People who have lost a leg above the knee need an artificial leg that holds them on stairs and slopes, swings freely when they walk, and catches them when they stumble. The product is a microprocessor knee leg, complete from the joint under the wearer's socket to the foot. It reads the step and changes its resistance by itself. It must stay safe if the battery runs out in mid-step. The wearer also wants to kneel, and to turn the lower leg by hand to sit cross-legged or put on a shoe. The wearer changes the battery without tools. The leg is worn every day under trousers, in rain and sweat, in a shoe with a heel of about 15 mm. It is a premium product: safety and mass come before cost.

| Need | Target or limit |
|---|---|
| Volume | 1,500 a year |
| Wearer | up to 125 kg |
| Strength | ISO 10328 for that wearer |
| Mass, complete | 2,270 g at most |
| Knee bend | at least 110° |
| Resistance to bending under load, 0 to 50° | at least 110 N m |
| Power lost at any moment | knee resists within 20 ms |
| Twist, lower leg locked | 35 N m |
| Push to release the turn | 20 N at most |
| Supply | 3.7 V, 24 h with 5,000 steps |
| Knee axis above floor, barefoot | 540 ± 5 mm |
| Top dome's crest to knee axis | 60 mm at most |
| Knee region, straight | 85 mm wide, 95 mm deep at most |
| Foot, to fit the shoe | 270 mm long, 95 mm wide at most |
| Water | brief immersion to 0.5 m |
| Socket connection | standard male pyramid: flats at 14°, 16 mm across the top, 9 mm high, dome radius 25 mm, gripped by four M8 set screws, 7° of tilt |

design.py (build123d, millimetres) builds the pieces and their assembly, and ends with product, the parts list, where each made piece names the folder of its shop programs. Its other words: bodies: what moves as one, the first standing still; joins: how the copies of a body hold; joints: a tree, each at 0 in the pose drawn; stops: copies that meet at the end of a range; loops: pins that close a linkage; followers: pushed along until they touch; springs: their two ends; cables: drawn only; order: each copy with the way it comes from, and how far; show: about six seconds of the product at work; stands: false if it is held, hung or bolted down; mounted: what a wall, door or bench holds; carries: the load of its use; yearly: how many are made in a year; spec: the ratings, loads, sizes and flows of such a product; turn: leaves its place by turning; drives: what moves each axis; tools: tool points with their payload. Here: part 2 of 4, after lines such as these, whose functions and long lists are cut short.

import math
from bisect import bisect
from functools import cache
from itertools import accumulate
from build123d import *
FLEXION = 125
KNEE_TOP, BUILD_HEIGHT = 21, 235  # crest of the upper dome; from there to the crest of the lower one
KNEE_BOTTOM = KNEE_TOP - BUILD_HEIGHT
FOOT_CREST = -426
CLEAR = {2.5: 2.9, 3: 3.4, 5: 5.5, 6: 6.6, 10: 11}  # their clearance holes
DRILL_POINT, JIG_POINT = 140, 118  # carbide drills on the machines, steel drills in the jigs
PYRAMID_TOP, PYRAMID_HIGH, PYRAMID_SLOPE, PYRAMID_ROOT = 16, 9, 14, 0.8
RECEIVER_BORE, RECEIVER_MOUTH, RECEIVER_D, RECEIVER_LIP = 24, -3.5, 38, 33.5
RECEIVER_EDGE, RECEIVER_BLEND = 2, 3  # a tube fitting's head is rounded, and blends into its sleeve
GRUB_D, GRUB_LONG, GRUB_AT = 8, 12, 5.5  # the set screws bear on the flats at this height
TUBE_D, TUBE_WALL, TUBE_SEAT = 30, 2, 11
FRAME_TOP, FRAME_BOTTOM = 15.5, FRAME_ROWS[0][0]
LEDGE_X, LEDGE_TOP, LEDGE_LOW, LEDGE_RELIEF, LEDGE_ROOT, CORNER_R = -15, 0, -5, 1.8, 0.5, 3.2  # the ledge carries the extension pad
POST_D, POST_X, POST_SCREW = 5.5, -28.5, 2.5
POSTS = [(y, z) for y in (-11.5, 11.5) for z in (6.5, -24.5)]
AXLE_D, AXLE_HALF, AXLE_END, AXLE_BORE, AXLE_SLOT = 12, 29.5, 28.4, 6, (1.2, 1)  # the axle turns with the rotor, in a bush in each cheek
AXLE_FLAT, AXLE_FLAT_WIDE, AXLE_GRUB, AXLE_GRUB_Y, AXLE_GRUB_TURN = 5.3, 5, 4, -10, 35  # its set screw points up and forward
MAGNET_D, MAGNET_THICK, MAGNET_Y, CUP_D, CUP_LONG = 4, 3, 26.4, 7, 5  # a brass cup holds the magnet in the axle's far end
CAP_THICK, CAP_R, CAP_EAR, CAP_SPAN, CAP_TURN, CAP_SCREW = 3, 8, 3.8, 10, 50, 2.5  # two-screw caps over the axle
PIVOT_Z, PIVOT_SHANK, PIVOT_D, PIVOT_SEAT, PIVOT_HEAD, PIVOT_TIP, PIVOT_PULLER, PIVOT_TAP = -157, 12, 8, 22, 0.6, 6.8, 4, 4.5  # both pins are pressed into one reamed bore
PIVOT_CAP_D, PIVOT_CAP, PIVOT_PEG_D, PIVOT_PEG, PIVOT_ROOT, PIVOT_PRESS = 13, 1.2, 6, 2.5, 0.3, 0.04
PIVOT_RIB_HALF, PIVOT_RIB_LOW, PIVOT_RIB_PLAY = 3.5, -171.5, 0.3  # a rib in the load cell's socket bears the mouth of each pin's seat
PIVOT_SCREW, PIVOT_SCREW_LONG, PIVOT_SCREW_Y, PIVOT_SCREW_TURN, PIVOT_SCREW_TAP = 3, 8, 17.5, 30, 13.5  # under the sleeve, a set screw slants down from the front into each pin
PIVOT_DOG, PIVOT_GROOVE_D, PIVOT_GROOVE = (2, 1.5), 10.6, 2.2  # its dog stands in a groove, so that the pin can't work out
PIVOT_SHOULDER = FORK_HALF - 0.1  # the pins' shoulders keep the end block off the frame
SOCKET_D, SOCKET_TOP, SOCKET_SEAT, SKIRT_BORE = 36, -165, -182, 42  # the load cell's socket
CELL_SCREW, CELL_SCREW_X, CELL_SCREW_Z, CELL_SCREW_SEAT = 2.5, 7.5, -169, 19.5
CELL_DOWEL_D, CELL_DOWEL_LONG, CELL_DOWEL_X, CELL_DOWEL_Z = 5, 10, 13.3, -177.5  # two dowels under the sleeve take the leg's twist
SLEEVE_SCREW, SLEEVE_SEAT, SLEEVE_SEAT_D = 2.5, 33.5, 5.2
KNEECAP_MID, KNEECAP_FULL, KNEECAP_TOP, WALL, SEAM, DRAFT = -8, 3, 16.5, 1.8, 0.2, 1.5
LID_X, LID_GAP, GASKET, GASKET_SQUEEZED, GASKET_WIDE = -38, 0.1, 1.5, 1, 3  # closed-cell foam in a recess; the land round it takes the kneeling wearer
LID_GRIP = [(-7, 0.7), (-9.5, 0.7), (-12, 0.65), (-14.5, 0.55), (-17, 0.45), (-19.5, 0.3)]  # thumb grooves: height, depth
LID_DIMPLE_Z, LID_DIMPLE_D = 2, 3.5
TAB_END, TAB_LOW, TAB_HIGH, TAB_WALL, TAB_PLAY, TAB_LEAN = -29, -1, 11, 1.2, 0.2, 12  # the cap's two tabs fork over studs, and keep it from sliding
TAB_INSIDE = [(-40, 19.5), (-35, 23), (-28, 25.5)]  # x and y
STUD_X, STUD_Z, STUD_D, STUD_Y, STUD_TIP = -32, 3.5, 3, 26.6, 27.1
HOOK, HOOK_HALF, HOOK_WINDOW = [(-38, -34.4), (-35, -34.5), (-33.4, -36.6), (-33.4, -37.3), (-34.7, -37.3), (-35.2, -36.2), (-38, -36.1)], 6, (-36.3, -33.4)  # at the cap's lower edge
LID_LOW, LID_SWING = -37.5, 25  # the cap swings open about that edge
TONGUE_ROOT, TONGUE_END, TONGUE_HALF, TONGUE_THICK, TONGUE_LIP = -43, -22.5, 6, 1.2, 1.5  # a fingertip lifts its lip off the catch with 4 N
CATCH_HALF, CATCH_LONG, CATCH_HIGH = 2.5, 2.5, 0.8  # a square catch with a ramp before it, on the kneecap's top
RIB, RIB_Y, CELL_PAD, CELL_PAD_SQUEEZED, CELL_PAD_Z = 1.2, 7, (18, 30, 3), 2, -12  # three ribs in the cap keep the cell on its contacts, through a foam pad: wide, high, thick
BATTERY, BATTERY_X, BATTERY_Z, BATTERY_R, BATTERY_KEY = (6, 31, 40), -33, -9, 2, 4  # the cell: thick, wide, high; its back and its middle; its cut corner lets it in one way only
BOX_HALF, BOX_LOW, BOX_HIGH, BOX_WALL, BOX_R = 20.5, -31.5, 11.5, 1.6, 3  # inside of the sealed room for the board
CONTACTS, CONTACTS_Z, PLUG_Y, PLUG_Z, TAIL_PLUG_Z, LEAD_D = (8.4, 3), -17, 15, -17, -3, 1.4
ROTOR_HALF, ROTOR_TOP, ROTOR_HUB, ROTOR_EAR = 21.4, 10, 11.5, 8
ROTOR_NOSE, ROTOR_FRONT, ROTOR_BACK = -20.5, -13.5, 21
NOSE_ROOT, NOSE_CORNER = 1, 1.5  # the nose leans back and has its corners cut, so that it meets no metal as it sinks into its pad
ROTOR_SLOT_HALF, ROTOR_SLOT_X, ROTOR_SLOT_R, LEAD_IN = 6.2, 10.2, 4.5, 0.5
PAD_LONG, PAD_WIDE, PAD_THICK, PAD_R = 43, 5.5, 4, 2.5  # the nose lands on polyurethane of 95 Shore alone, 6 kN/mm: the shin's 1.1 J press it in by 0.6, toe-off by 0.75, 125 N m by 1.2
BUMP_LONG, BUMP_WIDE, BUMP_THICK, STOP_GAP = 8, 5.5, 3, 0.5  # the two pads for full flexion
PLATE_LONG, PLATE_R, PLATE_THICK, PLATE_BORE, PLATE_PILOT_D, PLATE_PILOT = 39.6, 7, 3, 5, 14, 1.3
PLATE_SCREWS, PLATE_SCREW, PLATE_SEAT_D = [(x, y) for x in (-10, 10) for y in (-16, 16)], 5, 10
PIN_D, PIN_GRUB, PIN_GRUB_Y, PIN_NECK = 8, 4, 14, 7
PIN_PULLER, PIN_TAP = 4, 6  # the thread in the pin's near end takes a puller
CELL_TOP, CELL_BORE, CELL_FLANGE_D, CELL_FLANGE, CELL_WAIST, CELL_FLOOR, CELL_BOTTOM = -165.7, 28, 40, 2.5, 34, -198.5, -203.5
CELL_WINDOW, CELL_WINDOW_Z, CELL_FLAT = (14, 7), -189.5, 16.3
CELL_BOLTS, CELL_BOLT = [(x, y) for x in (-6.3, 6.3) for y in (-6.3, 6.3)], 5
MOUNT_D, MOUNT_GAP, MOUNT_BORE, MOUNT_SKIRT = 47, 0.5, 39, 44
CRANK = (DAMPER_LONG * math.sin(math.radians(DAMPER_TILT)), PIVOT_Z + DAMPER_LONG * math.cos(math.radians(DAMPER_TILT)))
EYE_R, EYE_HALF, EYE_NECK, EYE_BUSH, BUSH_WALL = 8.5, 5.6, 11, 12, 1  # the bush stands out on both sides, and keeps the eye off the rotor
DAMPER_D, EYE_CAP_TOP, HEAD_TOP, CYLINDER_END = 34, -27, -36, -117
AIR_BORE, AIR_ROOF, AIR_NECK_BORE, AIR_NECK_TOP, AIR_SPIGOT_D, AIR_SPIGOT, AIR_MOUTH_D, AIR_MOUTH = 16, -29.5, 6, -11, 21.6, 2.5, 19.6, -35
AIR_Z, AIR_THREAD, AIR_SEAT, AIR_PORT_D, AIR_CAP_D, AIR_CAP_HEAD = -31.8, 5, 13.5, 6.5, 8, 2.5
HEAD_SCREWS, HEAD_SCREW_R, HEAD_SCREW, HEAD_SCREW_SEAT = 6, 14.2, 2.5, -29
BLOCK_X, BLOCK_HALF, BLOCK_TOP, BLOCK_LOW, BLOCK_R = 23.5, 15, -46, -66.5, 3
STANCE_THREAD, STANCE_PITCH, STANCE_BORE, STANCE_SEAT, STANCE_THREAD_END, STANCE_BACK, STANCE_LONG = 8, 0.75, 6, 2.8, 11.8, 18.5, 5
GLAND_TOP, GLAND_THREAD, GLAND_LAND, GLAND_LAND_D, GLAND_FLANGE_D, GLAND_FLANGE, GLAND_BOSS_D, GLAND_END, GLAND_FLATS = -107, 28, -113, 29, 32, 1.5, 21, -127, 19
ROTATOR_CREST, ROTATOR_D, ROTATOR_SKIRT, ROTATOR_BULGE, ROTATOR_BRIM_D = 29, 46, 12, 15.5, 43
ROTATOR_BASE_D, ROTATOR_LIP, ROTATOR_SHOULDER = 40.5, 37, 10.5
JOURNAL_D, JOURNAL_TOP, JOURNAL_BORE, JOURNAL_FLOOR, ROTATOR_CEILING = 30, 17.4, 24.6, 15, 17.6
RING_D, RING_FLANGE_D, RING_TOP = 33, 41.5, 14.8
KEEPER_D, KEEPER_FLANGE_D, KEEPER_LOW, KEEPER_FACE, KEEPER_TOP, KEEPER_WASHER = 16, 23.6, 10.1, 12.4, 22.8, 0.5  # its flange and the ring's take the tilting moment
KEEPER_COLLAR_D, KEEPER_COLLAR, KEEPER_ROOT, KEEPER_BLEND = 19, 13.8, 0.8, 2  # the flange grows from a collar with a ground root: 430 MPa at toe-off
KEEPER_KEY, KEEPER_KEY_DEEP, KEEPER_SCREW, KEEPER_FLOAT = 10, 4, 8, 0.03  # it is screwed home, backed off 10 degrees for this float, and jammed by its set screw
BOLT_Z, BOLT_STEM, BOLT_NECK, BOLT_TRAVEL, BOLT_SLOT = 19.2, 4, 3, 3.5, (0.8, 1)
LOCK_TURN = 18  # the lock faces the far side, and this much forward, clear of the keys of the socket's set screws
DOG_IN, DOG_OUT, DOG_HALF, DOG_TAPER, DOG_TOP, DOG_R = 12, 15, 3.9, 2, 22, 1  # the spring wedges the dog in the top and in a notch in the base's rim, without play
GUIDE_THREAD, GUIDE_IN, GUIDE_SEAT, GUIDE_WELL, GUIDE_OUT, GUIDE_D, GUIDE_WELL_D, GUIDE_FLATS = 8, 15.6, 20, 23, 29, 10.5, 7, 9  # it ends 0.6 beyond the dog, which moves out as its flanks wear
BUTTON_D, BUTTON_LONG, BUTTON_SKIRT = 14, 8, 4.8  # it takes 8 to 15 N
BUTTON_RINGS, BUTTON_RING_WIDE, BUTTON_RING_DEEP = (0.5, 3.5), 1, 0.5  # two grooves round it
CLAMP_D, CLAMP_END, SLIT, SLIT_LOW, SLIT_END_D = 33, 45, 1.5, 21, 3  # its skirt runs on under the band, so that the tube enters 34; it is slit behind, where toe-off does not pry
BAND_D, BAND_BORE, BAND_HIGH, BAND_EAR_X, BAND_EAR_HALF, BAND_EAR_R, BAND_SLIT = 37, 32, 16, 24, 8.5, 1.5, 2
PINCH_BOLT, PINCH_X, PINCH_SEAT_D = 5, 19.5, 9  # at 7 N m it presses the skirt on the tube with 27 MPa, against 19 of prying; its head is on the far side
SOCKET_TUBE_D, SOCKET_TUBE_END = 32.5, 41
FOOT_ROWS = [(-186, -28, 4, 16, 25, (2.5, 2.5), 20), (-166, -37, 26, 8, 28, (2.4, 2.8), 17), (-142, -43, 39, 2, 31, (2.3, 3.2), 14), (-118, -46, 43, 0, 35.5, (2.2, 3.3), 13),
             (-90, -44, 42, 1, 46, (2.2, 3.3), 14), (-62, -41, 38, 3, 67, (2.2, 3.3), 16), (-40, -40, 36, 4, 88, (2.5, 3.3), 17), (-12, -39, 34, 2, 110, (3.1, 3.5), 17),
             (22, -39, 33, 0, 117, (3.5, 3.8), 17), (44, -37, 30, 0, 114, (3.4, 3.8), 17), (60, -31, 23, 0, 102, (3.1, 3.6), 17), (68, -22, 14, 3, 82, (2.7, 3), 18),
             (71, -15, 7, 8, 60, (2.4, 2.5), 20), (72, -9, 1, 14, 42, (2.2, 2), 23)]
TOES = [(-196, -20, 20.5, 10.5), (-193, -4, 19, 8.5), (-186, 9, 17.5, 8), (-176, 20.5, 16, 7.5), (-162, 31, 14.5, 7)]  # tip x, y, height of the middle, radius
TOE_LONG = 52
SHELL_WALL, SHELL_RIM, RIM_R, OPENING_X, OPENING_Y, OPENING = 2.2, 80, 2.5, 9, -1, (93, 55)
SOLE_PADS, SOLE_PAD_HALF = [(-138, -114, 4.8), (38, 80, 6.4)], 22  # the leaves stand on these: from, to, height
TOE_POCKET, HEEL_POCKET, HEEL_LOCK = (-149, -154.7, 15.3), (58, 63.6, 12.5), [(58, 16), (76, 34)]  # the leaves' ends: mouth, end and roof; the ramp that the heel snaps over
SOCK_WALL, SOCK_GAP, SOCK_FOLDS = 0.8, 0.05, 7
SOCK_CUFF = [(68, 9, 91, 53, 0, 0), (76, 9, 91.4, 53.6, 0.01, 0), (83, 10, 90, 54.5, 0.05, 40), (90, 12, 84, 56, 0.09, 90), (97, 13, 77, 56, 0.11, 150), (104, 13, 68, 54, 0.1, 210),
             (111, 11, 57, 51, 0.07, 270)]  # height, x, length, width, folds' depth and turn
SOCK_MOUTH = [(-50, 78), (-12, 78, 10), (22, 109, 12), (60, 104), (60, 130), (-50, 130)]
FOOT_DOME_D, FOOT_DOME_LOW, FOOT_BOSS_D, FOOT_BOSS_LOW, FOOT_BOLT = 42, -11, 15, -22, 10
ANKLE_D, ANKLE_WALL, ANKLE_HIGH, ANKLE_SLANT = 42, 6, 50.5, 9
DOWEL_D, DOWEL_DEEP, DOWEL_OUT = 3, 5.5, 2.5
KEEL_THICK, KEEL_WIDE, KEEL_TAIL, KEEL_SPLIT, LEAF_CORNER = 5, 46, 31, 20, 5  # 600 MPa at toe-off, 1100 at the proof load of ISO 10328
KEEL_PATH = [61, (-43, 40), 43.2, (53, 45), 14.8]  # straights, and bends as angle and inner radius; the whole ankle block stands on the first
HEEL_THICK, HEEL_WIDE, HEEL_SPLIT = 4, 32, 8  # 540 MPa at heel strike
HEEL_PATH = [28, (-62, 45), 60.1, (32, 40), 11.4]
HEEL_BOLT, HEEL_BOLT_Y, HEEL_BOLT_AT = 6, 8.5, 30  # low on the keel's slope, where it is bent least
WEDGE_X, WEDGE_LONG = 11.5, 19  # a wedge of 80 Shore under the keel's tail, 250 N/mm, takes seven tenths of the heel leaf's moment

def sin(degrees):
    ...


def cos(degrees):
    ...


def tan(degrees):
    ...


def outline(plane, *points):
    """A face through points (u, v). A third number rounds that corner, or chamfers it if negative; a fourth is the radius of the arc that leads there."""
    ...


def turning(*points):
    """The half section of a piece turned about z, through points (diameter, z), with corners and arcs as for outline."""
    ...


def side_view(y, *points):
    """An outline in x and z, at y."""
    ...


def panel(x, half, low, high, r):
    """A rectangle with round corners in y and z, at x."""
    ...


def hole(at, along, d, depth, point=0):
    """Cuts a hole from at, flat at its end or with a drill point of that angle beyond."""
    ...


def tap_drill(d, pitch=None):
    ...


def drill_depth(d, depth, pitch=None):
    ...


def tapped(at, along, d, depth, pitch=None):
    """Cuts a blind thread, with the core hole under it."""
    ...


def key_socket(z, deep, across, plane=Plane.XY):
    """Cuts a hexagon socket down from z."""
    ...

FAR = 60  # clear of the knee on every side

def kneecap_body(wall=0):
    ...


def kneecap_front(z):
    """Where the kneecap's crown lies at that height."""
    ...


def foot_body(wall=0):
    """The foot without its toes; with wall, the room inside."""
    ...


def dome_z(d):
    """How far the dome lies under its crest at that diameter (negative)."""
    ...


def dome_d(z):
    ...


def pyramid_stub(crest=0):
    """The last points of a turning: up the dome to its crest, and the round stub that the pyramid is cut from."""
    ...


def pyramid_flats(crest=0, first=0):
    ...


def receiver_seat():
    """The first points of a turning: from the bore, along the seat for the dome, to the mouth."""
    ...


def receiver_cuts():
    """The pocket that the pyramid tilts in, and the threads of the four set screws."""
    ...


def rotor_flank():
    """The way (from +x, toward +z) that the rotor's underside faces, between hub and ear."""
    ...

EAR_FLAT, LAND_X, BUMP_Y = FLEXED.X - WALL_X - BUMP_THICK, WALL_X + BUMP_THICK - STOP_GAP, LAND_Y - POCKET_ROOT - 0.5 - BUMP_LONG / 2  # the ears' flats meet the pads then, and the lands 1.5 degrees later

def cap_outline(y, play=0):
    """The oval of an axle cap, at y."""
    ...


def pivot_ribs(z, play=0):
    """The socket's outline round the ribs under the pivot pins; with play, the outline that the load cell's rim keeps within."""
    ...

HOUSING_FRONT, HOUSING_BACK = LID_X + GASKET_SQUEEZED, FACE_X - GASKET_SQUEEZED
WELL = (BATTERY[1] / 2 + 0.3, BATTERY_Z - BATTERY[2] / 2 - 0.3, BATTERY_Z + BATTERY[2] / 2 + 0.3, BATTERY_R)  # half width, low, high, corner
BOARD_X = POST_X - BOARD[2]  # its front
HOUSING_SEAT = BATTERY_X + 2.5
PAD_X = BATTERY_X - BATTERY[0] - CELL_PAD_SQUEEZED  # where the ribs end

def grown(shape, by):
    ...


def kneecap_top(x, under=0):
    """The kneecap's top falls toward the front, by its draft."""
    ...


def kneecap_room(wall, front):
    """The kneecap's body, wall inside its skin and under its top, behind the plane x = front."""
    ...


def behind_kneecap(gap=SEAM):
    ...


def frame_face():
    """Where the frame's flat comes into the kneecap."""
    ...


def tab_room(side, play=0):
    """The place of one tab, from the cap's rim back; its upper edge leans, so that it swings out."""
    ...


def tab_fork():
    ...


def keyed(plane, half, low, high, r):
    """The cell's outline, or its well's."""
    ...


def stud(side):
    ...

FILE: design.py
@cache
def make_kneecap():
    box = (BOX_HALF, BOX_LOW, BOX_HIGH, BOX_R)
    with BuildPart() as room:
        add(kneecap_room(WALL, HOUSING_FRONT + WALL))
        extrude(panel(HOUSING_BACK, *grown(box, BOX_WALL)), HOUSING_BACK - LID_X, dir=(-1, 0, 0), taper=-DRAFT / 2, mode=Mode.SUBTRACT)  # the sealed room's wall stays
    with BuildPart() as sealed:
        extrude(panel(HOUSING_BACK, *box), HOUSING_BACK - HOUSING_FRONT - WALL, dir=(-1, 0, 0), taper=DRAFT / 2)
        extrude(panel(BATTERY_X + BOX_WALL, WELL[0] + BOX_WALL, BOX_LOW - 5, BOX_HIGH + 5, BOX_R), BATTERY_X - LID_X, dir=(-1, 0, 0), taper=-DRAFT, mode=Mode.SUBTRACT)
        for y, z in POSTS:
            hole((BOARD_X, y, z), (-1, 0, 0), POST_D + 2.5, BOARD_X - BATTERY_X)  # bosses that clamp the board
    with BuildPart() as housing:
        add(kneecap_room(0, LID_X + LID_GAP))
        add(behind_kneecap(), mode=Mode.SUBTRACT)
        add(room.part, mode=Mode.SUBTRACT)
        add(frame_face(), mode=Mode.SUBTRACT)
        add(sealed.part, mode=Mode.SUBTRACT)
        extrude(keyed(Plane.YZ.offset(BATTERY_X), *WELL), BATTERY_X - LID_X, dir=(-1, 0, 0), taper=-DRAFT, mode=Mode.SUBTRACT)
        extrude(panel(HOUSING_FRONT, *grown(WELL, GASKET_WIDE + 0.2)), GASKET, dir=(-1, 0, 0), mode=Mode.SUBTRACT)
        extrude(panel(LID_X, HOOK_HALF + 0.3, *HOOK_WINDOW, 0.3), GASKET_SQUEEZED + WALL, dir=(1, 0, 0), mode=Mode.SUBTRACT)
        crest = kneecap_top(HOUSING_BACK) + CATCH_HIGH
        extrude(side_view(-CATCH_HALF, (HOUSING_BACK, crest - WALL), (HOUSING_BACK, crest), (HOUSING_BACK - 0.5, crest), (HOUSING_BACK - CATCH_LONG, crest - 1)), 2 * CATCH_HALF, dir=(0, 1, 0))
        extrude(panel(BATTERY_X, CONTACTS[0] / 2 + 0.3, CONTACTS_Z - CONTACTS[1] / 2 - 0.3, CONTACTS_Z + CONTACTS[1] / 2 + 0.3, 0.5), WALL, dir=(1, 0, 0), mode=Mode.SUBTRACT)
        for y, z in POSTS:
            hole((BATTERY_X, y, z), (1, 0, 0), CLEAR[POST_SCREW], BOARD_X - BATTERY_X)
            hole((HOUSING_SEAT, y, z), (-1, 0, 0), 2 * POST_SCREW + 0.2, 2 * WALL)
        for side in (-1, 1):
            with Locations((STUD_X - 0.5, side * (BOX_HALF + 1 + STUD_Y) / 2, STUD_Z)):
                Box(STUD_D + 2, STUD_Y - BOX_HALF - 1, STUD_D + 1)  # the stud's foot
            add(tab_room(side, TAB_PLAY), mode=Mode.SUBTRACT)
            add(stud(side))
    return housing.part


def cap_walls():
    """What stands inside the cap: the rim that presses the gasket, and the ribs over the cell."""
    half, low, high, r = grown(WELL, 2.2)
    with BuildPart() as walls:
        extrude(panel(LID_X, half, low - 10, high + 10, r), 12, dir=(-1, 0, 0), taper=-DRAFT / 2)
        extrude(panel(LID_X, *grown(WELL, 0.6)), 12, dir=(-1, 0, 0), taper=DRAFT / 2, mode=Mode.SUBTRACT)
        for y in (-RIB_Y, 0, RIB_Y):
            extrude(Pos(0, y, 0) * panel(PAD_X, RIB / 2, low + 1, high - 1, 0), 11, dir=(-1, 0, 0), taper=-DRAFT / 2)
    return walls.part


def cap_bounds():
    with BuildPart() as bounds:
        extrude(panel(LID_X, FAR, LID_LOW, FAR, 0), 15, dir=(-1, 0, 0))
        add([tab_room(side) for side in (-1, 1)])
    return bounds.part


@cache
def cap_outside():
    with BuildPart() as cap:
        add(kneecap_room(0, -FAR))
        add(cap_bounds(), mode=Mode.INTERSECT)
        for z, deep in LID_GRIP:
            hole((kneecap_front(z) + deep - 0.8, -FAR, z), (0, 1, 0), 1.6, 2 * FAR)
        hole((kneecap_front(LID_DIMPLE_Z) + 0.8, 0, LID_DIMPLE_Z), (-1, 0, 0), LID_DIMPLE_D, WALL)
    return cap.part


@cache
def cap_hollow():
    with BuildPart() as hollow:
        add(kneecap_room(WALL, -FAR))
        extrude(panel(LID_X, TAB_INSIDE[0][1] + 1, -FAR, FAR, 0), 15, dir=(-1, 0, 0), taper=DRAFT, mode=Mode.INTERSECT)
        add(cap_walls(), mode=Mode.SUBTRACT)
        add(kneecap_body(TAB_WALL) & Solid.extrude(panel(LID_X, FAR, TAB_LOW - 1, TAB_HIGH + 1, 0), (15, 0, 0)))  # thins the tabs
    return hollow.part


@cache
def tongue_top():
    """Three points along the tongue's back, to the tip of its lip."""
    knee = TONGUE_END - TONGUE_LIP
    return [(x, kneecap_top(x, -LID_GAP - TONGUE_THICK) + rise) for x, rise in ((LID_X, 0), (knee, 0), (TONGUE_END, TONGUE_LIP))]


def tongue():
    root, knee, tip = tongue_top()
    with BuildPart() as latch:
        extrude(side_view(-FAR, (TONGUE_ROOT, kneecap_top(TONGUE_ROOT, 0.5)), (LID_X, kneecap_top(LID_X, 0.5)), (LID_X, root[1] - TONGUE_THICK), (knee[0] + 0.5, knee[1] - TONGUE_THICK),
                          (tip[0], tip[1] - 1.7), tip, knee, root), 2 * FAR, dir=(0, 1, 0))
        half = [(TONGUE_ROOT, TONGUE_HALF - 0.5), (LID_X, TONGUE_HALF), (TONGUE_END, TONGUE_HALF - 0.5)]
        extrude(outline(Plane.XY, *half, *[(x, -y) for x, y in half[::-1]]), FAR, dir=(0, 0, 1), mode=Mode.INTERSECT)
    return latch.part


def catch_window():
    half, front = CATCH_HALF + TAB_PLAY, HOUSING_BACK - CATCH_LONG - TAB_PLAY
    return outline(Plane.XY.offset(KNEECAP_TOP - 1), (front, -half), (HOUSING_BACK, -half), (HOUSING_BACK, half), (front, half))


def hook():
    return Solid.extrude(side_view(-HOOK_HALF, *HOOK), (0, 2 * HOOK_HALF, 0))


@cache
def make_battery_cap():
    with BuildPart() as cap:
        add(cap_outside())
        add([cap_hollow(), tab_fork()], mode=Mode.SUBTRACT)
        add([tongue(), hook()])
        extrude(catch_window(), FAR, dir=(0, 0, 1), mode=Mode.SUBTRACT)
    return cap.part


# ---- Foot
def toe(x, y, z, r):
    """One toe, with its nail."""
    with BuildPart() as one:
        revolve(outline(Plane.XY, (0, 0), (TOE_LONG, 0), (TOE_LONG, 0.6 * r), (1.6 * r, r, 4 * r), (0, r, 0.96 * r)), Axis.X)
        with Locations(Location((1.05 * r, 0, 0.86 * r), (0, -7, 0))):
            Cylinder(0.56 * r, r, align=(Align.CENTER, Align.CENTER, Align.MIN), mode=Mode.SUBTRACT)
    return Pos(x, y, z) * one.part


@cache
def foot_outside():
    with BuildPart() as foot:
        add(foot_body())
        split(bisect_by=Plane.XY.offset(SHELL_RIM), keep=Keep.BOTTOM)
        fillet(foot.faces().filter_by(Plane.XY).sort_by(Axis.Z)[-1].edges(), RIM_R)
        for size in TOES:
            add(toe(*size))
    return foot.part


def opening(z):
    return Face(Wire([Edge.make_ellipse(OPENING[0] / 2, OPENING[1] / 2, Plane((OPENING_X, OPENING_Y, z)))]))


@cache
def foot_inside(lining=0):
    """The room in the shell, inside a lining of that thickness: two pads, a pocket for the keel's tip, and a ledge that locks over the heel leaf."""
    free, front, back = SOCK_GAP + SOCK_WALL - lining, TOES[0][0], FOOT_ROWS[-1][0] + 20
    with BuildPart() as seats:
        extrude(side_view(-FAR, (front, -10), (TOE_POCKET[0] - free, -10), (TOE_POCKET[0] - free, FAR), (front, FAR)), 2 * FAR, dir=(0, 1, 0))
        extrude(side_view(-FAR, (HEEL_POCKET[0] + free, -10), *[(x + free, z) for x, z in HEEL_LOCK], (back, -10)), 2 * FAR, dir=(0, 1, 0))
        for (mouth, end, roof), wide, way in ((TOE_POCKET, KEEL_WIDE, -1), (HEEL_POCKET, HEEL_WIDE, 1)):
            extrude(panel(end + way * free, wide / 2 + 0.05 + free, -20, roof + free, 0), abs(end - mouth) + 5, dir=(-way, 0, 0), mode=Mode.SUBTRACT)
    with BuildPart() as room:
        add(foot_body(SHELL_WALL + lining))
        split(bisect_by=Plane.XY.offset(SHELL_RIM - SHELL_WALL - lining), keep=Keep.BOTTOM)
        for start, end, top in SOLE_PADS:
            extrude(panel(start + free, SOLE_PAD_HALF - free, -10, top - free, 0), end - start - 2 * free, dir=(1, 0, 0), mode=Mode.SUBTRACT)
        add(seats.part, mode=Mode.SUBTRACT)
    return room.part


def foot_room(top=SHELL_RIM + 30):
    with BuildPart() as room:
        add(foot_inside())
        extrude(opening(SHELL_RIM - 12), top - SHELL_RIM + 12, dir=(0, 0, 1))
    return room.part


@cache
def make_foot_shell():
    with BuildPart() as shell:
        add(foot_outside())
        add(foot_room(), mode=Mode.SUBTRACT)
    return shell.part


def leaf_points(path, thick):
    """Along a leaf from the origin: for each end of a straight or bend, its point on the underside, its slope, and the underside's radius that led there."""
    here, slope, out = Vector(0, 0), 0, [(Vector(0, 0), 0, 0)]
    for step in path:
        if isinstance(step, tuple):
            angle, r = step[0], (step[1] + thick if step[0] > 0 else -step[1])
            here, slope = here + Vector(sin(slope + angle) - sin(slope), cos(slope) - cos(slope + angle)) * r, slope + angle
            out.append((here, slope, r))
        else:
            here = here + Vector(cos(slope), sin(slope)) * step
            out.append((here, slope, 0))
    return out


def leaf_section(path, thick, y):
    under = leaf_points(path, thick)
    over = [p + Vector(-sin(s), cos(s)) * thick for p, s, _ in under]
    radii = [r for _, _, r in under]
    return side_view(y, *[(p.X, p.Y, 0, r) if r else (p.X, p.Y) for p, _, r in under], *[(p.X, p.Y, 0, thick - r) if r else (p.X, p.Y) for p, r in zip(over[::-1], [0, *radii[:0:-1]])])


def leaf_plane(path, thick, index, along=0):
    """The underside of a leaf, that far past one of its points."""
    p, slope, _ = leaf_points(path, thick)[index]
    return Plane((p.X + along * cos(slope), 0, p.Y + along * sin(slope)), x_dir=(cos(slope), 0, sin(slope)), z_dir=(-sin(slope), 0, cos(slope)))


def leaf_cuts(path, thick, split, holes):
    """Splits a leaf from the end of its second straight to its tip, rounds the corners of both ends, and cuts its holes: (plane, x, y, diameter)."""
    with BuildSketch(leaf_plane(path, thick, 3)) as slot:
        SlotCenterPoint((FAR, 0), (LEAF_CORNER, 0), split)
    extrude(slot.sketch, FAR, both=True, mode=Mode.SUBTRACT)
    ends = [leaf_plane(path, thick, k) for k in (0, -1)]
    fillet([e for e in edges().filter_by(GeomType.LINE) if abs(e.length - thick) < 1e-4 and any(abs(end.to_local_coords(e.center()).X) < 1e-4 for end in ends)], LEAF_CORNER)
    for plane, x, y, d in holes:
        hole(plane.from_local_coords((x, y, 0)), plane.z_dir, d, thick)


ANKLE_SHIFT = ANKLE_HIGH * tan(ANKLE_SLANT)  # the block's foot lies this far ahead of its top
DOWEL_Y = (ANKLE_D - ANKLE_WALL) / 2
HEEL_SEAT = leaf_plane(KEEL_PATH, KEEL_THICK, 2, HEEL_BOLT_AT)


def keel_tapers():
    """Behind its bolt the keel narrows to the wedge."""
    return [outline(Plane.XY, (0, side * HEEL_WIDE / 2), (KEEL_TAIL, side * KEEL_WIDE / 2), (0, side * KEEL_WIDE / 2)) for side in (-1, 1)]


def make_keel():
    with BuildPart() as keel:
        extrude(leaf_section(KEEL_PATH, KEEL_THICK, -KEEL_WIDE / 2), KEEL_WIDE, dir=(0, 1, 0))
        for taper in keel_tapers():
            extrude(taper, KEEL_THICK, dir=(0, 0, 1), mode=Mode.SUBTRACT)
        leaf_cuts(KEEL_PATH, KEEL_THICK, KEEL_SPLIT, [(Plane.XY, KEEL_TAIL, 0, CLEAR[FOOT_BOLT]), (Plane.XY, KEEL_TAIL + ANKLE_SHIFT, -DOWEL_Y, DOWEL_D + 0.1),
                                                      *[(HEEL_SEAT, 0, y, CLEAR[HEEL_BOLT]) for y in (-HEEL_BOLT_Y, HEEL_BOLT_Y)]])
    return keel.part


def make_heel_leaf():
    with BuildPart() as heel:
        extrude(leaf_section(HEEL_PATH, HEEL_THICK, -HEEL_WIDE / 2), HEEL_WIDE, dir=(0, 1, 0))
        leaf_cuts(HEEL_PATH, HEEL_THICK, HEEL_SPLIT, [(Plane.XY, HEEL_PATH[0] / 2, y, CLEAR[HEEL_BOLT]) for y in (-HEEL_BOLT_Y, HEEL_BOLT_Y)])
    return heel.part


HEEL_ON_KEEL = HEEL_SEAT.location * Pos(0, 0, -HEEL_THICK) * Rot(0, 0, 180) * Pos(-HEEL_PATH[0] / 2, 0, 0)
WEDGE_FOOT = Plane(Pos(-WEDGE_X, 0, 0) * HEEL_ON_KEEL * leaf_plane(HEEL_PATH, HEEL_THICK, 2).offset(HEEL_THICK).location)  # the heel leaf's back, from the middle of the wedge's top


def make_heel_wedge():
    with BuildPart() as wedge:
        Box(WEDGE_LONG, HEEL_WIDE, FAR, align=(Align.CENTER, Align.CENTER, Align.MAX))
        split(bisect_by=WEDGE_FOOT, keep=Keep.TOP)
    return wedge.part


def make_ankle_block():
    """A length of thick tube with both ends mitred alike; its axis is z."""
    top = Plane((0, 0, 0), x_dir=(cos(ANKLE_SLANT), 0, sin(ANKLE_SLANT)), z_dir=(-sin(ANKLE_SLANT), 0, cos(ANKLE_SLANT)))
    with BuildPart() as block:
        Cylinder(ANKLE_D / 2, 4 * ANKLE_HIGH)
        Cylinder(ANKLE_D / 2 - ANKLE_WALL, 4 * ANKLE_HIGH, mode=Mode.SUBTRACT)
        split(bisect_by=top, keep=Keep.BOTTOM)
        split(bisect_by=top.offset(-ANKLE_HIGH), keep=Keep.TOP)
        hole((0, DOWEL_Y, 0), -top.z_dir, DOWEL_D, DOWEL_DEEP + 1, point=JIG_POINT)
        hole((0, DOWEL_Y, -ANKLE_HIGH / cos(ANKLE_SLANT)), top.z_dir, DOWEL_D, DOWEL_DEEP + 1, point=JIG_POINT)
    return block.part


FOOT_TAP = 13


def foot_pyramid_blank():
    with BuildPart() as blank:
        revolve(turning((0, FOOT_BOSS_LOW), (FOOT_BOSS_D, FOOT_BOSS_LOW, -1), (FOOT_BOSS_D, FOOT_DOME_LOW - 2), (ANKLE_D - 2 * ANKLE_WALL - 0.8, FOOT_DOME_LOW - 2, -0.5), (ANKLE_D - 2 * ANKLE_WALL - 0.8, FOOT_DOME_LOW),
                        (FOOT_DOME_D, FOOT_DOME_LOW, -0.3), (FOOT_DOME_D, dome_z(FOOT_DOME_D)), *pyramid_stub()), Axis.Z)
        tapped((0, 0, FOOT_BOSS_LOW), (0, 0, 1), FOOT_BOLT, FOOT_TAP)
    return blank.part


def make_foot_pyramid():
    with BuildPart() as pyramid:
        add(foot_pyramid_blank())
        pyramid_flats()
        hole((0, DOWEL_Y, FOOT_DOME_LOW), (0, 0, 1), DOWEL_D, DOWEL_OUT + 0.5)
    return pyramid.part


def cuff(by):
    """The top of the sock, bunched behind the ankle in folds."""
    rings = []
    for z, x, long, wide, fold, twist in SOCK_CUFF:
        ripple = [1 - fold * (1 + sin(SOCK_FOLDS * a + twist)) * (1 + cos(a)) / 2 for a in range(0, 360, 6)]
        rings.append(Wire([Edge.make_spline([Vector(x + (long / 2 * k - by) * cos(a), OPENING_Y + (wide / 2 * k - by) * sin(a), z + by * (z == SOCK_CUFF[-1][0]) - by * (z == SOCK_CUFF[0][0]))
                                             for a, k in zip(range(0, 360, 6), ripple)], periodic=True, parameters=list(range(61)))]))
    return Solid.make_loft(rings)


@cache
def make_sock():
    def bag(wall):
        with BuildPart() as inside:
            add(foot_inside(SOCK_GAP + wall))
            add(cuff(wall))
        return inside.part

    with BuildPart() as sock:
        add(bag(0))
        add(bag(SOCK_WALL), mode=Mode.SUBTRACT)
        extrude(side_view(-FAR, *SOCK_MOUTH), 2 * FAR, dir=(0, 1, 0), mode=Mode.SUBTRACT)
    return sock.part


# ---- Tube and its fittings; each lies as if its pyramid pointed up
def fitting_head(sleeve):
    """The first points of a turning: the seat for the dome, and round the head to a sleeve of that diameter."""
    return [*receiver_seat(), (RECEIVER_LIP, RECEIVER_MOUTH), (RECEIVER_D, GRUB_AT, RECEIVER_BLEND), (RECEIVER_D, TUBE_SEAT - 2, RECEIVER_EDGE), (sleeve, TUBE_SEAT + 1.5, RECEIVER_BLEND)]


def receiver_blank():
    with BuildPart() as blank:
        revolve(turning(*fitting_head(SOCKET_TUBE_D), (SOCKET_TUBE_D, SOCKET_TUBE_END, -0.3), (TUBE_D + 0.1, SOCKET_TUBE_END, -0.4), (TUBE_D + 0.1, TUBE_SEAT), (RECEIVER_BORE, TUBE_SEAT)), Axis.Z)
    return blank.part


def make_receiver():
    with BuildPart() as receiver:
        add(receiver_blank())
        receiver_cuts()
    return receiver.part


def clamp_blank():
    shoulder, skirt = CLAMP_END - BAND_HIGH, BAND_BORE - 0.04
    with BuildPart() as blank:
        revolve(turning(*fitting_head(CLAMP_D), (CLAMP_D, shoulder), (skirt, shoulder), (skirt, CLAMP_END), (TUBE_D + 0.03, CLAMP_END, -0.4), (TUBE_D + 0.03, TUBE_SEAT), (RECEIVER_BORE, TUBE_SEAT)), Axis.Z)
    return blank.part

def make_tube_clamp():
    with BuildPart() as clamp:
        add(clamp_blank())
        with Locations((0, 0, SLIT_LOW)):
            Box(TUBE_D, SLIT, TUBE_D, align=(Align.MIN, Align.CENTER, Align.MIN), mode=Mode.SUBTRACT)
        hole((0, 0, SLIT_LOW), (1, 0, 0), SLIT_END_D, TUBE_D)
        receiver_cuts()
    return clamp.part


TUBE_LONG = KNEE_BOTTOM - FOOT_CREST - 2 * TUBE_SEAT


def make_tube():
    with BuildPart() as tube:
        Cylinder(TUBE_D / 2, TUBE_LONG, align=(Align.CENTER, Align.CENTER, Align.MIN))
        Cylinder(TUBE_D / 2 - TUBE_WALL, TUBE_LONG, align=(Align.CENTER, Align.CENTER, Align.MIN), mode=Mode.SUBTRACT)
    return tube.part


def band_outline():
    """A ring with its ears toward +x, blended in."""
    with BuildSketch() as plan:
        Circle(BAND_D / 2)
        Rectangle(BAND_EAR_X, 2 * BAND_EAR_HALF, align=(Align.MIN, Align.CENTER))
        fillet(plan.vertices().group_by(Axis.X)[-1], BAND_EAR_R)
        fillet(plan.vertices().filter_by(lambda v: 0 < v.X < BAND_D / 2), CORNER_R)
    return plan.sketch


def make_band():
    """The pinch collar round the clamp's skirt."""
    with BuildPart() as band:
        extrude(band_outline(), BAND_HIGH / 2, both=True)
        chamfer(band.faces().filter_by(Plane.XY).edges(), LEAD_IN)
        hole((0, 0, -BAND_HIGH), (0, 0, 1), BAND_BORE, 2 * BAND_HIGH)
        Box(TUBE_D, BAND_SLIT, 2 * BAND_HIGH, align=(Align.MIN, Align.CENTER, Align.CENTER), mode=Mode.SUBTRACT)
        hole((PINCH_X, 0, 0), (0, -1, 0), PINCH_BOLT, TUBE_D)  # tapped through
        hole((PINCH_X, 0, 0), (0, 1, 0), CLEAR[PINCH_BOLT], TUBE_D)
        hole((PINCH_X, BAND_EAR_HALF, 0), (0, 1, 0), PINCH_SEAT_D, TUBE_D)
    return band.part


# ---- Rotator
WEB_LOW, DOG_LOW = KEEPER_FACE + KEEPER_WASHER + KEEPER_FLOAT, JOURNAL_FLOOR + 0.1
KEEPER_TAP, KEEPER_FLOOR = KEEPER_TOP + 1.5, KEEPER_TOP + 3


def dog_flank(y):
    """Half the width of dog, notch and pocket, that far from the axis."""
    return DOG_HALF + (DOG_OUT - y) * tan(DOG_TAPER)


def wedge(z, inner, outer, inner_r=0, outer_r=0, full=0):
    return outline(Plane.XY.offset(z), *[(k * (dog_flank(y) + full), y, r) for k, y, r in ((-1, inner, inner_r), (1, inner, inner_r), (1, outer, outer_r), (-1, outer, outer_r))])


def rotator_base_blank():
    journal, bore = JOURNAL_D - 0.05, KEEPER_COLLAR_D + 0.4
    with BuildPart() as blank:
        revolve(turning(*receiver_seat(), (ROTATOR_LIP, RECEIVER_MOUTH, -0.5), (ROTATOR_BASE_D, ROTATOR_SHOULDER), (journal, ROTATOR_SHOULDER), (journal, JOURNAL_TOP, -0.3), (JOURNAL_BORE, JOURNAL_TOP),
                        (JOURNAL_BORE, JOURNAL_FLOOR), (bore, JOURNAL_FLOOR), (bore, WEB_LOW), (RECEIVER_BORE, WEB_LOW)), Axis.Z)
    return blank.part


def make_rotator_base():
    with BuildPart() as base:
        add(rotator_base_blank())
        extrude(wedge(JOURNAL_FLOOR, KEEPER_D / 2, JOURNAL_D).rotate(Axis.Z, LOCK_TURN), JOURNAL_TOP - JOURNAL_FLOOR, dir=(0, 0, 1), mode=Mode.SUBTRACT)
        receiver_cuts()
    return base.part


def rotator_top_blank():
    brim = ROTATOR_CREST + dome_z(ROTATOR_BRIM_D)
    with BuildPart() as blank:
        revolve(turning((0, ROTATOR_CEILING), (RING_D, ROTATOR_CEILING), (RING_D, ROTATOR_SKIRT, -0.3), (RING_FLANGE_D, ROTATOR_SKIRT), (ROTATOR_D, ROTATOR_BULGE - 1.5, 2), (ROTATOR_D, ROTATOR_BULGE + 1.3, 2), (ROTATOR_BRIM_D, brim),
                        *pyramid_stub(ROTATOR_CREST)), Axis.Z)
        hole((0, 0, ROTATOR_CEILING), (0, 0, 1), KEEPER_D, KEEPER_TAP - ROTATOR_CEILING)  # M16 x 1
        hole((0, 0, ROTATOR_CEILING), (0, 0, 1), tap_drill(KEEPER_D, 1), KEEPER_FLOOR - ROTATOR_CEILING)
    return blank.part


def dog_pocket():
    return wedge(ROTATOR_CEILING, DOG_IN - BOLT_TRAVEL - 2, DOG_OUT + 1.2, 1.6, 1.6)


def make_rotator_top():
    """Its lock lies along y."""
    with BuildPart() as top:
        add(rotator_top_blank())
        pyramid_flats(ROTATOR_CREST, -LOCK_TURN)
        extrude(dog_pocket(), DOG_TOP + 0.1 - ROTATOR_CEILING, dir=(0, 0, 1), mode=Mode.SUBTRACT)
        hole((0, GUIDE_IN - 3, BOLT_Z), (0, 1, 0), tap_drill(GUIDE_THREAD, 1), ROTATOR_D)
        hole((0, GUIDE_IN - 1.5, BOLT_Z), (0, 1, 0), GUIDE_THREAD, ROTATOR_D)  # M8 x 1
        hole((0, GUIDE_SEAT, BOLT_Z), (0, 1, 0), GUIDE_D + 0.5, ROTATOR_D)
    return top.part


def make_rotator_bearing():
    with BuildPart() as ring:
        revolve(turning((JOURNAL_D, ROTATOR_SHOULDER, -0.4), (RING_FLANGE_D, ROTATOR_SHOULDER, -0.3), (RING_FLANGE_D, ROTATOR_SKIRT), (RING_D + 0.04, ROTATOR_SKIRT), (RING_D + 0.04, RING_TOP, -0.3), (JOURNAL_D, RING_TOP)), Axis.Z)
    return ring.part


def keeper_blank():
    room, neck = KEEPER_LOW + KEEPER_KEY_DEEP + 0.5, KEEPER_COLLAR + (KEEPER_COLLAR_D - KEEPER_D) / 2
    with BuildPart() as keeper:
        revolve(turning((KEEPER_KEY, KEEPER_LOW), (KEEPER_FLANGE_D, KEEPER_LOW, -0.3), (KEEPER_FLANGE_D, KEEPER_FACE), (KEEPER_COLLAR_D, KEEPER_FACE, KEEPER_ROOT), (KEEPER_COLLAR_D, KEEPER_COLLAR),
                        (KEEPER_D, neck, KEEPER_BLEND), (KEEPER_D, KEEPER_TOP, -0.6), (KEEPER_SCREW, KEEPER_TOP), (KEEPER_SCREW, room), (KEEPER_KEY, room)), Axis.Z)
    return keeper.part


def make_rotator_keeper():
    with BuildPart() as keeper:
        add(keeper_blank())
        key_socket(KEEPER_LOW + KEEPER_KEY_DEEP, KEEPER_KEY_DEEP, KEEPER_KEY)
    return keeper.part


def make_keeper_washer():
    return washer(KEEPER_COLLAR_D + 2 * KEEPER_ROOT, KEEPER_FLANGE_D, KEEPER_WASHER)


BUTTON_IN, BUTTON_TAP = GUIDE_OUT + BOLT_TRAVEL, 5.2
BOLT_STEP, BOLT_END = GUIDE_IN + BOLT_TRAVEL, BUTTON_IN + BOLT_STEM


def dog_outline():
    return wedge(DOG_LOW, DOG_IN, DOG_OUT, outer_r=DOG_R)


def make_lock_dog():
    with BuildPart() as dog:
        extrude(dog_outline(), DOG_TOP - DOG_LOW, dir=(0, 0, 1))
        hole((0, DOG_IN, BOLT_Z), (0, 1, 0), BOLT_NECK, DOG_OUT - DOG_IN)  # tapped through
    return dog.part


def lock_bolt_blank():
    """Along z from the rotator's axis, as are guide and button. The base's rim passes under its neck."""
    with BuildPart() as bolt:
        revolve(turning((0, DOG_IN), (BOLT_NECK, DOG_IN, -0.3), (BOLT_NECK, BOLT_STEP), (BOLT_STEM, BOLT_STEP, -0.3), (BOLT_STEM, BOLT_END, -0.4), (0, BOLT_END)), Axis.Z)
    return bolt.part


def driver_slot(z, wide, deep):
    """Cuts a slot along y in an end face at z."""
    with Locations((0, 0, z)):
        Box(wide, FAR, 2 * deep, mode=Mode.SUBTRACT)


def make_lock_bolt():
    with BuildPart() as bolt:
        add(lock_bolt_blank())
        driver_slot(BOLT_END, *BOLT_SLOT)
    return bolt.part


def bolt_guide_blank():
    with BuildPart() as guide:
        revolve(turning((BOLT_STEM + 0.1, GUIDE_IN), (GUIDE_THREAD, GUIDE_IN, -0.6), (GUIDE_THREAD, GUIDE_SEAT - 1.2), (GUIDE_THREAD - 1.4, GUIDE_SEAT - 1.2), (GUIDE_THREAD - 1.4, GUIDE_SEAT), (GUIDE_D, GUIDE_SEAT),
                        (GUIDE_D, GUIDE_OUT, -0.3), (GUIDE_WELL_D, GUIDE_OUT), (GUIDE_WELL_D, GUIDE_WELL), (BOLT_STEM + 0.1, GUIDE_WELL)), Axis.Z)
    return guide.part


def spanner_flats(across, low, high):
    with Locations(*[(0, side * (across / 2 + 5), (low + high) / 2) for side in (-1, 1)]):
        Box(40, 10, high - low, mode=Mode.SUBTRACT)


def make_bolt_guide():
    with BuildPart() as guide:
        add(bolt_guide_blank())
        spanner_flats(GUIDE_FLATS, GUIDE_OUT - 3.5, GUIDE_OUT)
    return guide.part


def make_button():
    ring = ((0, 0), (BUTTON_RING_DEEP, 0), (BUTTON_RING_DEEP, BUTTON_RING_WIDE), (0, BUTTON_RING_WIDE))
    with BuildPart() as button:
        revolve(turning((0, BUTTON_IN), (GUIDE_D + 0.2, BUTTON_IN), (GUIDE_D + 0.2, BUTTON_IN - BUTTON_SKIRT, -0.3), (BUTTON_D, BUTTON_IN - BUTTON_SKIRT, -0.3),
                        *[(BUTTON_D - 2 * deep, BUTTON_IN + z + on) for z in BUTTON_RINGS for deep, on in ring], (BUTTON_D, BUTTON_IN + BUTTON_LONG, 1.5), (0, BUTTON_IN + BUTTON_LONG)), Axis.Z)
        tapped((0, 0, BUTTON_IN), (0, 0, 1), BOLT_STEM, BUTTON_TAP)
    return button.part


# ---- Knee joint
PLATE_TOP, ROTOR_TAP, NOSE_LOW = ROTOR_TOP + PLATE_THICK, 10.5, LEDGE_TOP + PAD_THICK
AXLE_GRUB_WAY = Vector(cos(AXLE_GRUB_TURN), 0, -sin(AXLE_GRUB_TURN))
EAR_STOP = Plane((CRANK[0], 0, CRANK[1]), x_dir=(sin(FLEXION), 0, -cos(FLEXION)), z_dir=(-cos(FLEXION), 0, -sin(FLEXION))).offset(EAR_FLAT)  # the flat that stops the knee in flexion


def rotor_profile(y):
    """The rotor from the side, before the step under its nose and the flat on its ears."""
    flank, crown, chin = rotor_flank(), 25, -122
    return side_view(y, (-PLATE_LONG / 2, ROTOR_TOP, 1), (ROTOR_NOSE, NOSE_LOW), (ROTOR_NOSE, LEDGE_TOP), (ROTOR_HUB * cos(chin), ROTOR_HUB * sin(chin)),
                     (ROTOR_HUB * cos(flank), ROTOR_HUB * sin(flank), 0, ROTOR_HUB), (CRANK[0] + ROTOR_EAR * cos(flank), CRANK[1] + ROTOR_EAR * sin(flank)),
                     (CRANK[0] + ROTOR_EAR * cos(crown), CRANK[1] + ROTOR_EAR * sin(crown), 0, ROTOR_EAR), (ROTOR_BACK + 2.5, ROTOR_TOP, 3))


def nose_corner(side, on=5):
    """The two ends of the cut across one corner of the nose, carried on past it."""
    return [(ROTOR_NOSE - on, side * (ROTOR_HALF - NOSE_CORNER - on)), (ROTOR_NOSE + NOSE_CORNER + on, side * (ROTOR_HALF + on))]


def rotor_slot(z, back=FAR):
    return outline(Plane.XY.offset(z), *[(x, y, ROTOR_SLOT_R) for x, y in ((ROTOR_SLOT_X, -ROTOR_SLOT_HALF), (back, -ROTOR_SLOT_HALF), (back, ROTOR_SLOT_HALF), (ROTOR_SLOT_X, ROTOR_SLOT_HALF))])


def make_rotor():
    with BuildPart() as rotor:
        extrude(rotor_profile(-ROTOR_HALF), 2 * ROTOR_HALF, dir=(0, 1, 0))
        chamfer(rotor.faces().filter_by(Plane.XZ).edges(), LEAD_IN)
        extrude(side_view(-FAR, (-FAR, NOSE_LOW), (ROTOR_FRONT, NOSE_LOW, NOSE_ROOT), (ROTOR_FRONT, -FAR), (-FAR, -FAR)), 2 * FAR, dir=(0, 1, 0), mode=Mode.SUBTRACT)  # the step under the nose
        for side in (-1, 1):
            extrude(outline(Plane.XY, *nose_corner(side), (-FAR, side * FAR)), FAR, dir=(0, 0, 1), mode=Mode.SUBTRACT)
        split(bisect_by=EAR_STOP, keep=Keep.BOTTOM)
        extrude(rotor_slot(-FAR), 2 * FAR, dir=(0, 0, 1), mode=Mode.SUBTRACT)
        hole((0, -FAR, 0), (0, 1, 0), AXLE_D, 2 * FAR)
        hole((0, AXLE_GRUB_Y, 0), AXLE_GRUB_WAY, AXLE_GRUB, FAR)
        hole((CRANK[0], -FAR, CRANK[1]), (0, 1, 0), PIN_D, 2 * FAR)
        hole((CRANK[0], PIN_GRUB_Y, CRANK[1]), (0, 0, -1), PIN_GRUB, FAR)
        for x, y in PLATE_SCREWS:
            tapped((x, y, ROTOR_TOP), (0, 0, -1), PLATE_SCREW, ROTOR_TAP)
        hole((0, 0, ROTOR_TOP), (0, 0, -1), PLATE_PILOT_D + 0.05, PLATE_PILOT + 0.2)
    return rotor.part


def top_pyramid_blank():
    rim = 2 * (math.hypot(PLATE_LONG / 2 - PLATE_R, ROTOR_HALF - PLATE_R) + PLATE_R) + 1
    with BuildPart() as blank:
        revolve(turning((PLATE_BORE, ROTOR_TOP - PLATE_PILOT), (PLATE_PILOT_D, ROTOR_TOP - PLATE_PILOT, -0.4), (PLATE_PILOT_D, ROTOR_TOP), (rim, ROTOR_TOP), (rim, PLATE_TOP), (dome_d(PLATE_TOP - KNEE_TOP), PLATE_TOP), *pyramid_stub(KNEE_TOP)[:-1],
                        (PLATE_BORE, KNEE_TOP + PYRAMID_HIGH)), Axis.Z)
    return blank.part


def make_top_pyramid():
    with BuildPart() as pyramid:
        add(top_pyramid_blank())
        with BuildSketch():
            RectangleRounded(PLATE_LONG, 2 * ROTOR_HALF, PLATE_R)
        extrude(amount=FAR, mode=Mode.INTERSECT)
        pyramid_flats(KNEE_TOP)
        for x, y in PLATE_SCREWS:
            hole((x, y, ROTOR_TOP), (0, 0, 1), CLEAR[PLATE_SCREW], FAR)
            hole((x, y, PLATE_TOP - 0.2), (0, 0, 1), PLATE_SEAT_D, FAR)
    return pyramid.part


def axle_blank():
    """Along z from the knee's middle plane, toward the far side."""
    d, floor = AXLE_D - 0.02, MAGNET_Y - CUP_LONG
    with BuildPart() as axle:
        revolve(turning((AXLE_BORE, -AXLE_END), (d, -AXLE_END, -0.5), (d, AXLE_END, -0.5), (CUP_D, AXLE_END), (CUP_D, floor), (AXLE_BORE, floor)), Axis.Z)
    return axle.part


def make_axle():
    with BuildPart() as axle:
        add(axle_blank())
        with Locations((AXLE_FLAT, 0, AXLE_GRUB_Y)):
            Box(AXLE_D, AXLE_D, AXLE_FLAT_WIDE, align=(Align.MIN, Align.CENTER, Align.CENTER), mode=Mode.SUBTRACT)
        driver_slot(-AXLE_END, *AXLE_SLOT)  # to turn the flat toward its screw
    return axle.part


def make_magnet_cup():
    d, floor = CUP_D - 0.15, MAGNET_Y - MAGNET_THICK
    with BuildPart() as cup:
        revolve(turning((0, MAGNET_Y - CUP_LONG), (d, MAGNET_Y - CUP_LONG, -0.3), (d, MAGNET_Y), (MAGNET_D + 0.1, MAGNET_Y), (MAGNET_D + 0.1, floor), (0, floor)), Axis.Z)
    return cup.part


def make_axle_cap():
    with BuildPart() as cap:
        extrude(cap_outline(0).rotate(Axis.Y, CAP_TURN).rotate(Axis.X, 90), CAP_THICK, dir=(0, 0, 1))
        with Locations(*[(x, 0, CAP_THICK) for x in (-CAP_SPAN, CAP_SPAN)]):
            CounterSinkHole(CLEAR[CAP_SCREW] / 2, 1.12 * CAP_SCREW, counter_sink_angle=90)
        Hole(SLEEVE_SCREW / 2)
    return cap.part


def washer(bore, d, thick):
    with BuildPart() as ring:
        with BuildSketch():
            Circle(d / 2)
            Circle(bore / 2, mode=Mode.SUBTRACT)
        extrude(amount=thick)
    return ring.part


def make_extension_pad():
    with BuildPart() as pad:
        with BuildSketch():
            RectangleRounded(PAD_WIDE, PAD_LONG, PAD_R)
        extrude(amount=PAD_THICK, taper=DRAFT)
    return pad.part


def make_flexion_pad():
    with BuildPart() as pad:
        with BuildSketch():
            RectangleRounded(BUMP_WIDE, BUMP_LONG, 1)
        extrude(amount=BUMP_THICK)
    return pad.part


def make_damper_pin():
    half, neck = ROTOR_HALF - 0.2, PIN_GRUB / 2 + 0.2
    with BuildPart() as pin:
        revolve(turning((0, -half), (PIN_D - 0.02, -half, -0.6), (PIN_D - 0.02, PIN_GRUB_Y - neck), (PIN_NECK, PIN_GRUB_Y - neck), (PIN_NECK, PIN_GRUB_Y + neck), (PIN_D - 0.02, PIN_GRUB_Y + neck), (PIN_D - 0.02, half, -0.6), (0, half)), Axis.Z)
        tapped((0, 0, -half), (0, 0, 1), PIN_PULLER, PIN_TAP)
    return pin.part


def make_pivot_pin():
    """Along z from the knee's middle plane. The thread under its cap takes a puller."""
    top, shank, inner, outer = PIVOT_SEAT + PIVOT_HEAD, PIVOT_SHANK + PIVOT_PRESS, PIVOT_SCREW_Y - PIVOT_GROOVE / 2, PIVOT_SCREW_Y + PIVOT_GROOVE / 2
    with BuildPart() as pin:
        revolve(turning((0, PIVOT_TIP), (PIVOT_D - 0.02, PIVOT_TIP, -0.5), (PIVOT_D - 0.02, PIVOT_SHOULDER, PIVOT_ROOT), (shank, PIVOT_SHOULDER, -0.4), (shank, inner), (PIVOT_GROOVE_D, inner), (PIVOT_GROOVE_D, outer),
                        (shank, outer), (shank, PIVOT_SEAT), (PIVOT_CAP_D, PIVOT_SEAT), (PIVOT_CAP_D, top), (0, top)), Axis.Z)
        hole((0, 0, top), (0, 0, -1), PIVOT_PEG_D, PIVOT_PEG)
        tapped((0, 0, top - PIVOT_PEG), (0, 0, -1), PIVOT_PULLER, PIVOT_TAP)
    return pin.part


def make_pivot_screw():
    """From the tip of its dog."""
    d, long = PIVOT_DOG
    with BuildPart() as part:
        revolve(turning((0, 0), (d, 0), (d, long), (PIVOT_SCREW, long, -0.3), (PIVOT_SCREW, PIVOT_SCREW_LONG, -0.3), (0, PIVOT_SCREW_LONG)), Axis.Z)
        key_socket(PIVOT_SCREW_LONG, 2, 1.5)
    return part.part


def make_pivot_cap():
    low = PIVOT_SEAT + PIVOT_HEAD
    with BuildPart() as cap:
        revolve(turning((0, low - PIVOT_PEG + 0.2), (PIVOT_PEG_D + 0.1, low - PIVOT_PEG + 0.2, -0.3), (PIVOT_PEG_D + 0.1, low), (PIVOT_CAP_D, low), (PIVOT_CAP_D, low + PIVOT_CAP, 0.8), (0, low + PIVOT_CAP)), Axis.Z)
    return cap.part


# ---- Load cell and lower dome
CELL_TAP = 6.3


def load_cell_blank():
    with BuildPart() as blank:
        revolve(turning((0, CELL_BOTTOM), (CELL_WAIST, CELL_BOTTOM, -0.4), (CELL_WAIST, SOCKET_SEAT - CELL_FLANGE), (CELL_FLANGE_D, SOCKET_SEAT - CELL_FLANGE), (CELL_FLANGE_D, SOCKET_SEAT), (SOCKET_D - 0.04, SOCKET_SEAT),
                        (SOCKET_D - 0.04, CELL_TOP, -0.6), (CELL_BORE, CELL_TOP), (CELL_BORE, CELL_FLOOR), (0, CELL_FLOOR)), Axis.Z)
    return blank.part


def cell_window(y):
    wide, high = CELL_WINDOW
    return side_view(y, *[(x * wide / 2, CELL_WINDOW_Z + k * high / 2, 3.2) for x, k in ((-1, -1), (1, -1), (1, 1), (-1, 1))])


def make_load_cell():
    """Two windows leave a front and a rear pillar, each with a flat for its gauge. Two notches in its rim clear the frame's ribs."""
    z, notch = CELL_WINDOW_Z, PIVOT_RIB_LOW - PIVOT_RIB_PLAY
    with BuildPart() as cell:
        add(load_cell_blank())
        with BuildSketch(Plane.XY.offset(notch)):
            Circle(SOCKET_D)
            add(pivot_ribs(0, PIVOT_RIB_PLAY), mode=Mode.SUBTRACT)
        extrude(amount=CELL_TOP - notch, mode=Mode.SUBTRACT)
        extrude(cell_window(-FAR), 2 * FAR, dir=(0, 1, 0), mode=Mode.SUBTRACT)
        for side in (-1, 1):
            extrude(panel(side * CELL_FLAT, FAR, z - 4, z + 4, 0), FAR, dir=(side, 0, 0), mode=Mode.SUBTRACT)
            for x in (-CELL_SCREW_X, CELL_SCREW_X):
                hole((x, 0, CELL_SCREW_Z), (0, side, 0), CELL_SCREW, FAR)  # tapped through
        hole((-FAR, 0, CELL_DOWEL_Z), (1, 0, 0), CELL_DOWEL_D, 2 * FAR)
        for x, y in CELL_BOLTS:
            hole((x, y, CELL_BOTTOM), (0, 0, 1), CLEAR[CELL_BOLT], CELL_FLOOR - CELL_BOTTOM)
    return cell.part


MOUNT_RIM, MOUNT_FLOOR = KNEE_BOTTOM - FRAME_BOTTOM + MOUNT_GAP, KNEE_BOTTOM - CELL_BOTTOM


def lower_dome_blank():
    """It lies with its pyramid up, from the crest."""
    with BuildPart() as blank:
        revolve(turning((0, MOUNT_FLOOR), (CELL_WAIST + 0.05, MOUNT_FLOOR), (CELL_WAIST + 0.05, MOUNT_FLOOR - 2, -0.3), (MOUNT_BORE, MOUNT_FLOOR - 2), (MOUNT_SKIRT, dome_z(MOUNT_D)), (MOUNT_SKIRT, MOUNT_RIM), (MOUNT_D, MOUNT_RIM, -0.3), (MOUNT_D, dome_z(MOUNT_D)), *pyramid_stub()), Axis.Z)
    return blank.part


def make_lower_dome():
    with BuildPart() as dome:
        add(lower_dome_blank())
        pyramid_flats()
        for x, y in CELL_BOLTS:
            tapped((x, y, MOUNT_FLOOR), (0, 0, 1), CELL_BOLT, CELL_TAP)
    return dome.part


# ---- Damper
HEAD_SCREW_SPOTS = [(HEAD_SCREW_R * cos(a), HEAD_SCREW_R * sin(a)) for a in range(180 // HEAD_SCREWS, 360, 360 // HEAD_SCREWS)]
HEAD_TAP, SEAT_TAP, GALLERY_TAP = 6, 5, 5.2


def eye_cap_blank():
    neck = math.sqrt(EYE_R ** 2 - EYE_NECK ** 2 / 4)
    with BuildPart() as blank:
        revolve(turning((0, AIR_ROOF), (AIR_BORE, AIR_ROOF), (AIR_BORE, AIR_MOUTH, -0.3), (AIR_MOUTH_D, AIR_MOUTH), (AIR_MOUTH_D, HEAD_TOP - AIR_SPIGOT, -0.3), (AIR_SPIGOT_D, HEAD_TOP - AIR_SPIGOT, 0.5),
                        (AIR_SPIGOT_D, HEAD_TOP), (DAMPER_D, HEAD_TOP), (DAMPER_D, EYE_CAP_TOP, -1.5), (EYE_NECK, EYE_CAP_TOP, 3), (EYE_NECK, -neck), (0, EYE_R, 0, EYE_R)), Axis.Z)
        hole((0, 0, AIR_ROOF), (0, 0, 1), AIR_NECK_BORE, AIR_NECK_TOP - AIR_ROOF, point=DRILL_POINT)
    return blank.part


def make_eye_cap():
    with BuildPart() as cap:
        add(eye_cap_blank())
        spanner_flats(2 * EYE_HALF, -EYE_R, EYE_R)
        hole((0, -EYE_R, 0), (0, 1, 0), PIN_D + 2 * BUSH_WALL, 2 * EYE_R)
        for x, y in HEAD_SCREW_SPOTS:
            hole((x, y, HEAD_TOP), (0, 0, 1), CLEAR[HEAD_SCREW], EYE_CAP_TOP - HEAD_TOP)
            hole((x, y, HEAD_SCREW_SEAT), (0, 0, 1), 2 * HEAD_SCREW, EYE_CAP_TOP - HEAD_SCREW_SEAT)
        hole((0, 0, AIR_Z), (1, 0, 0), AIR_THREAD, DAMPER_D)
        hole((AIR_SEAT, 0, AIR_Z), (1, 0, 0), AIR_PORT_D, DAMPER_D)
    return cap.part


COLLAR_D = 2 * math.ceil(math.hypot(BLOCK_X - BLOCK_R, BLOCK_HALF - BLOCK_R) + BLOCK_R)
GLAND_RELIEF = GLAND_TOP + 2
STANCE_MOUTH = BLOCK_X - drill_depth(STANCE_THREAD, BLOCK_X - STANCE_THREAD_END, STANCE_PITCH)  # the O-ring's lead-in begins where the core hole ends
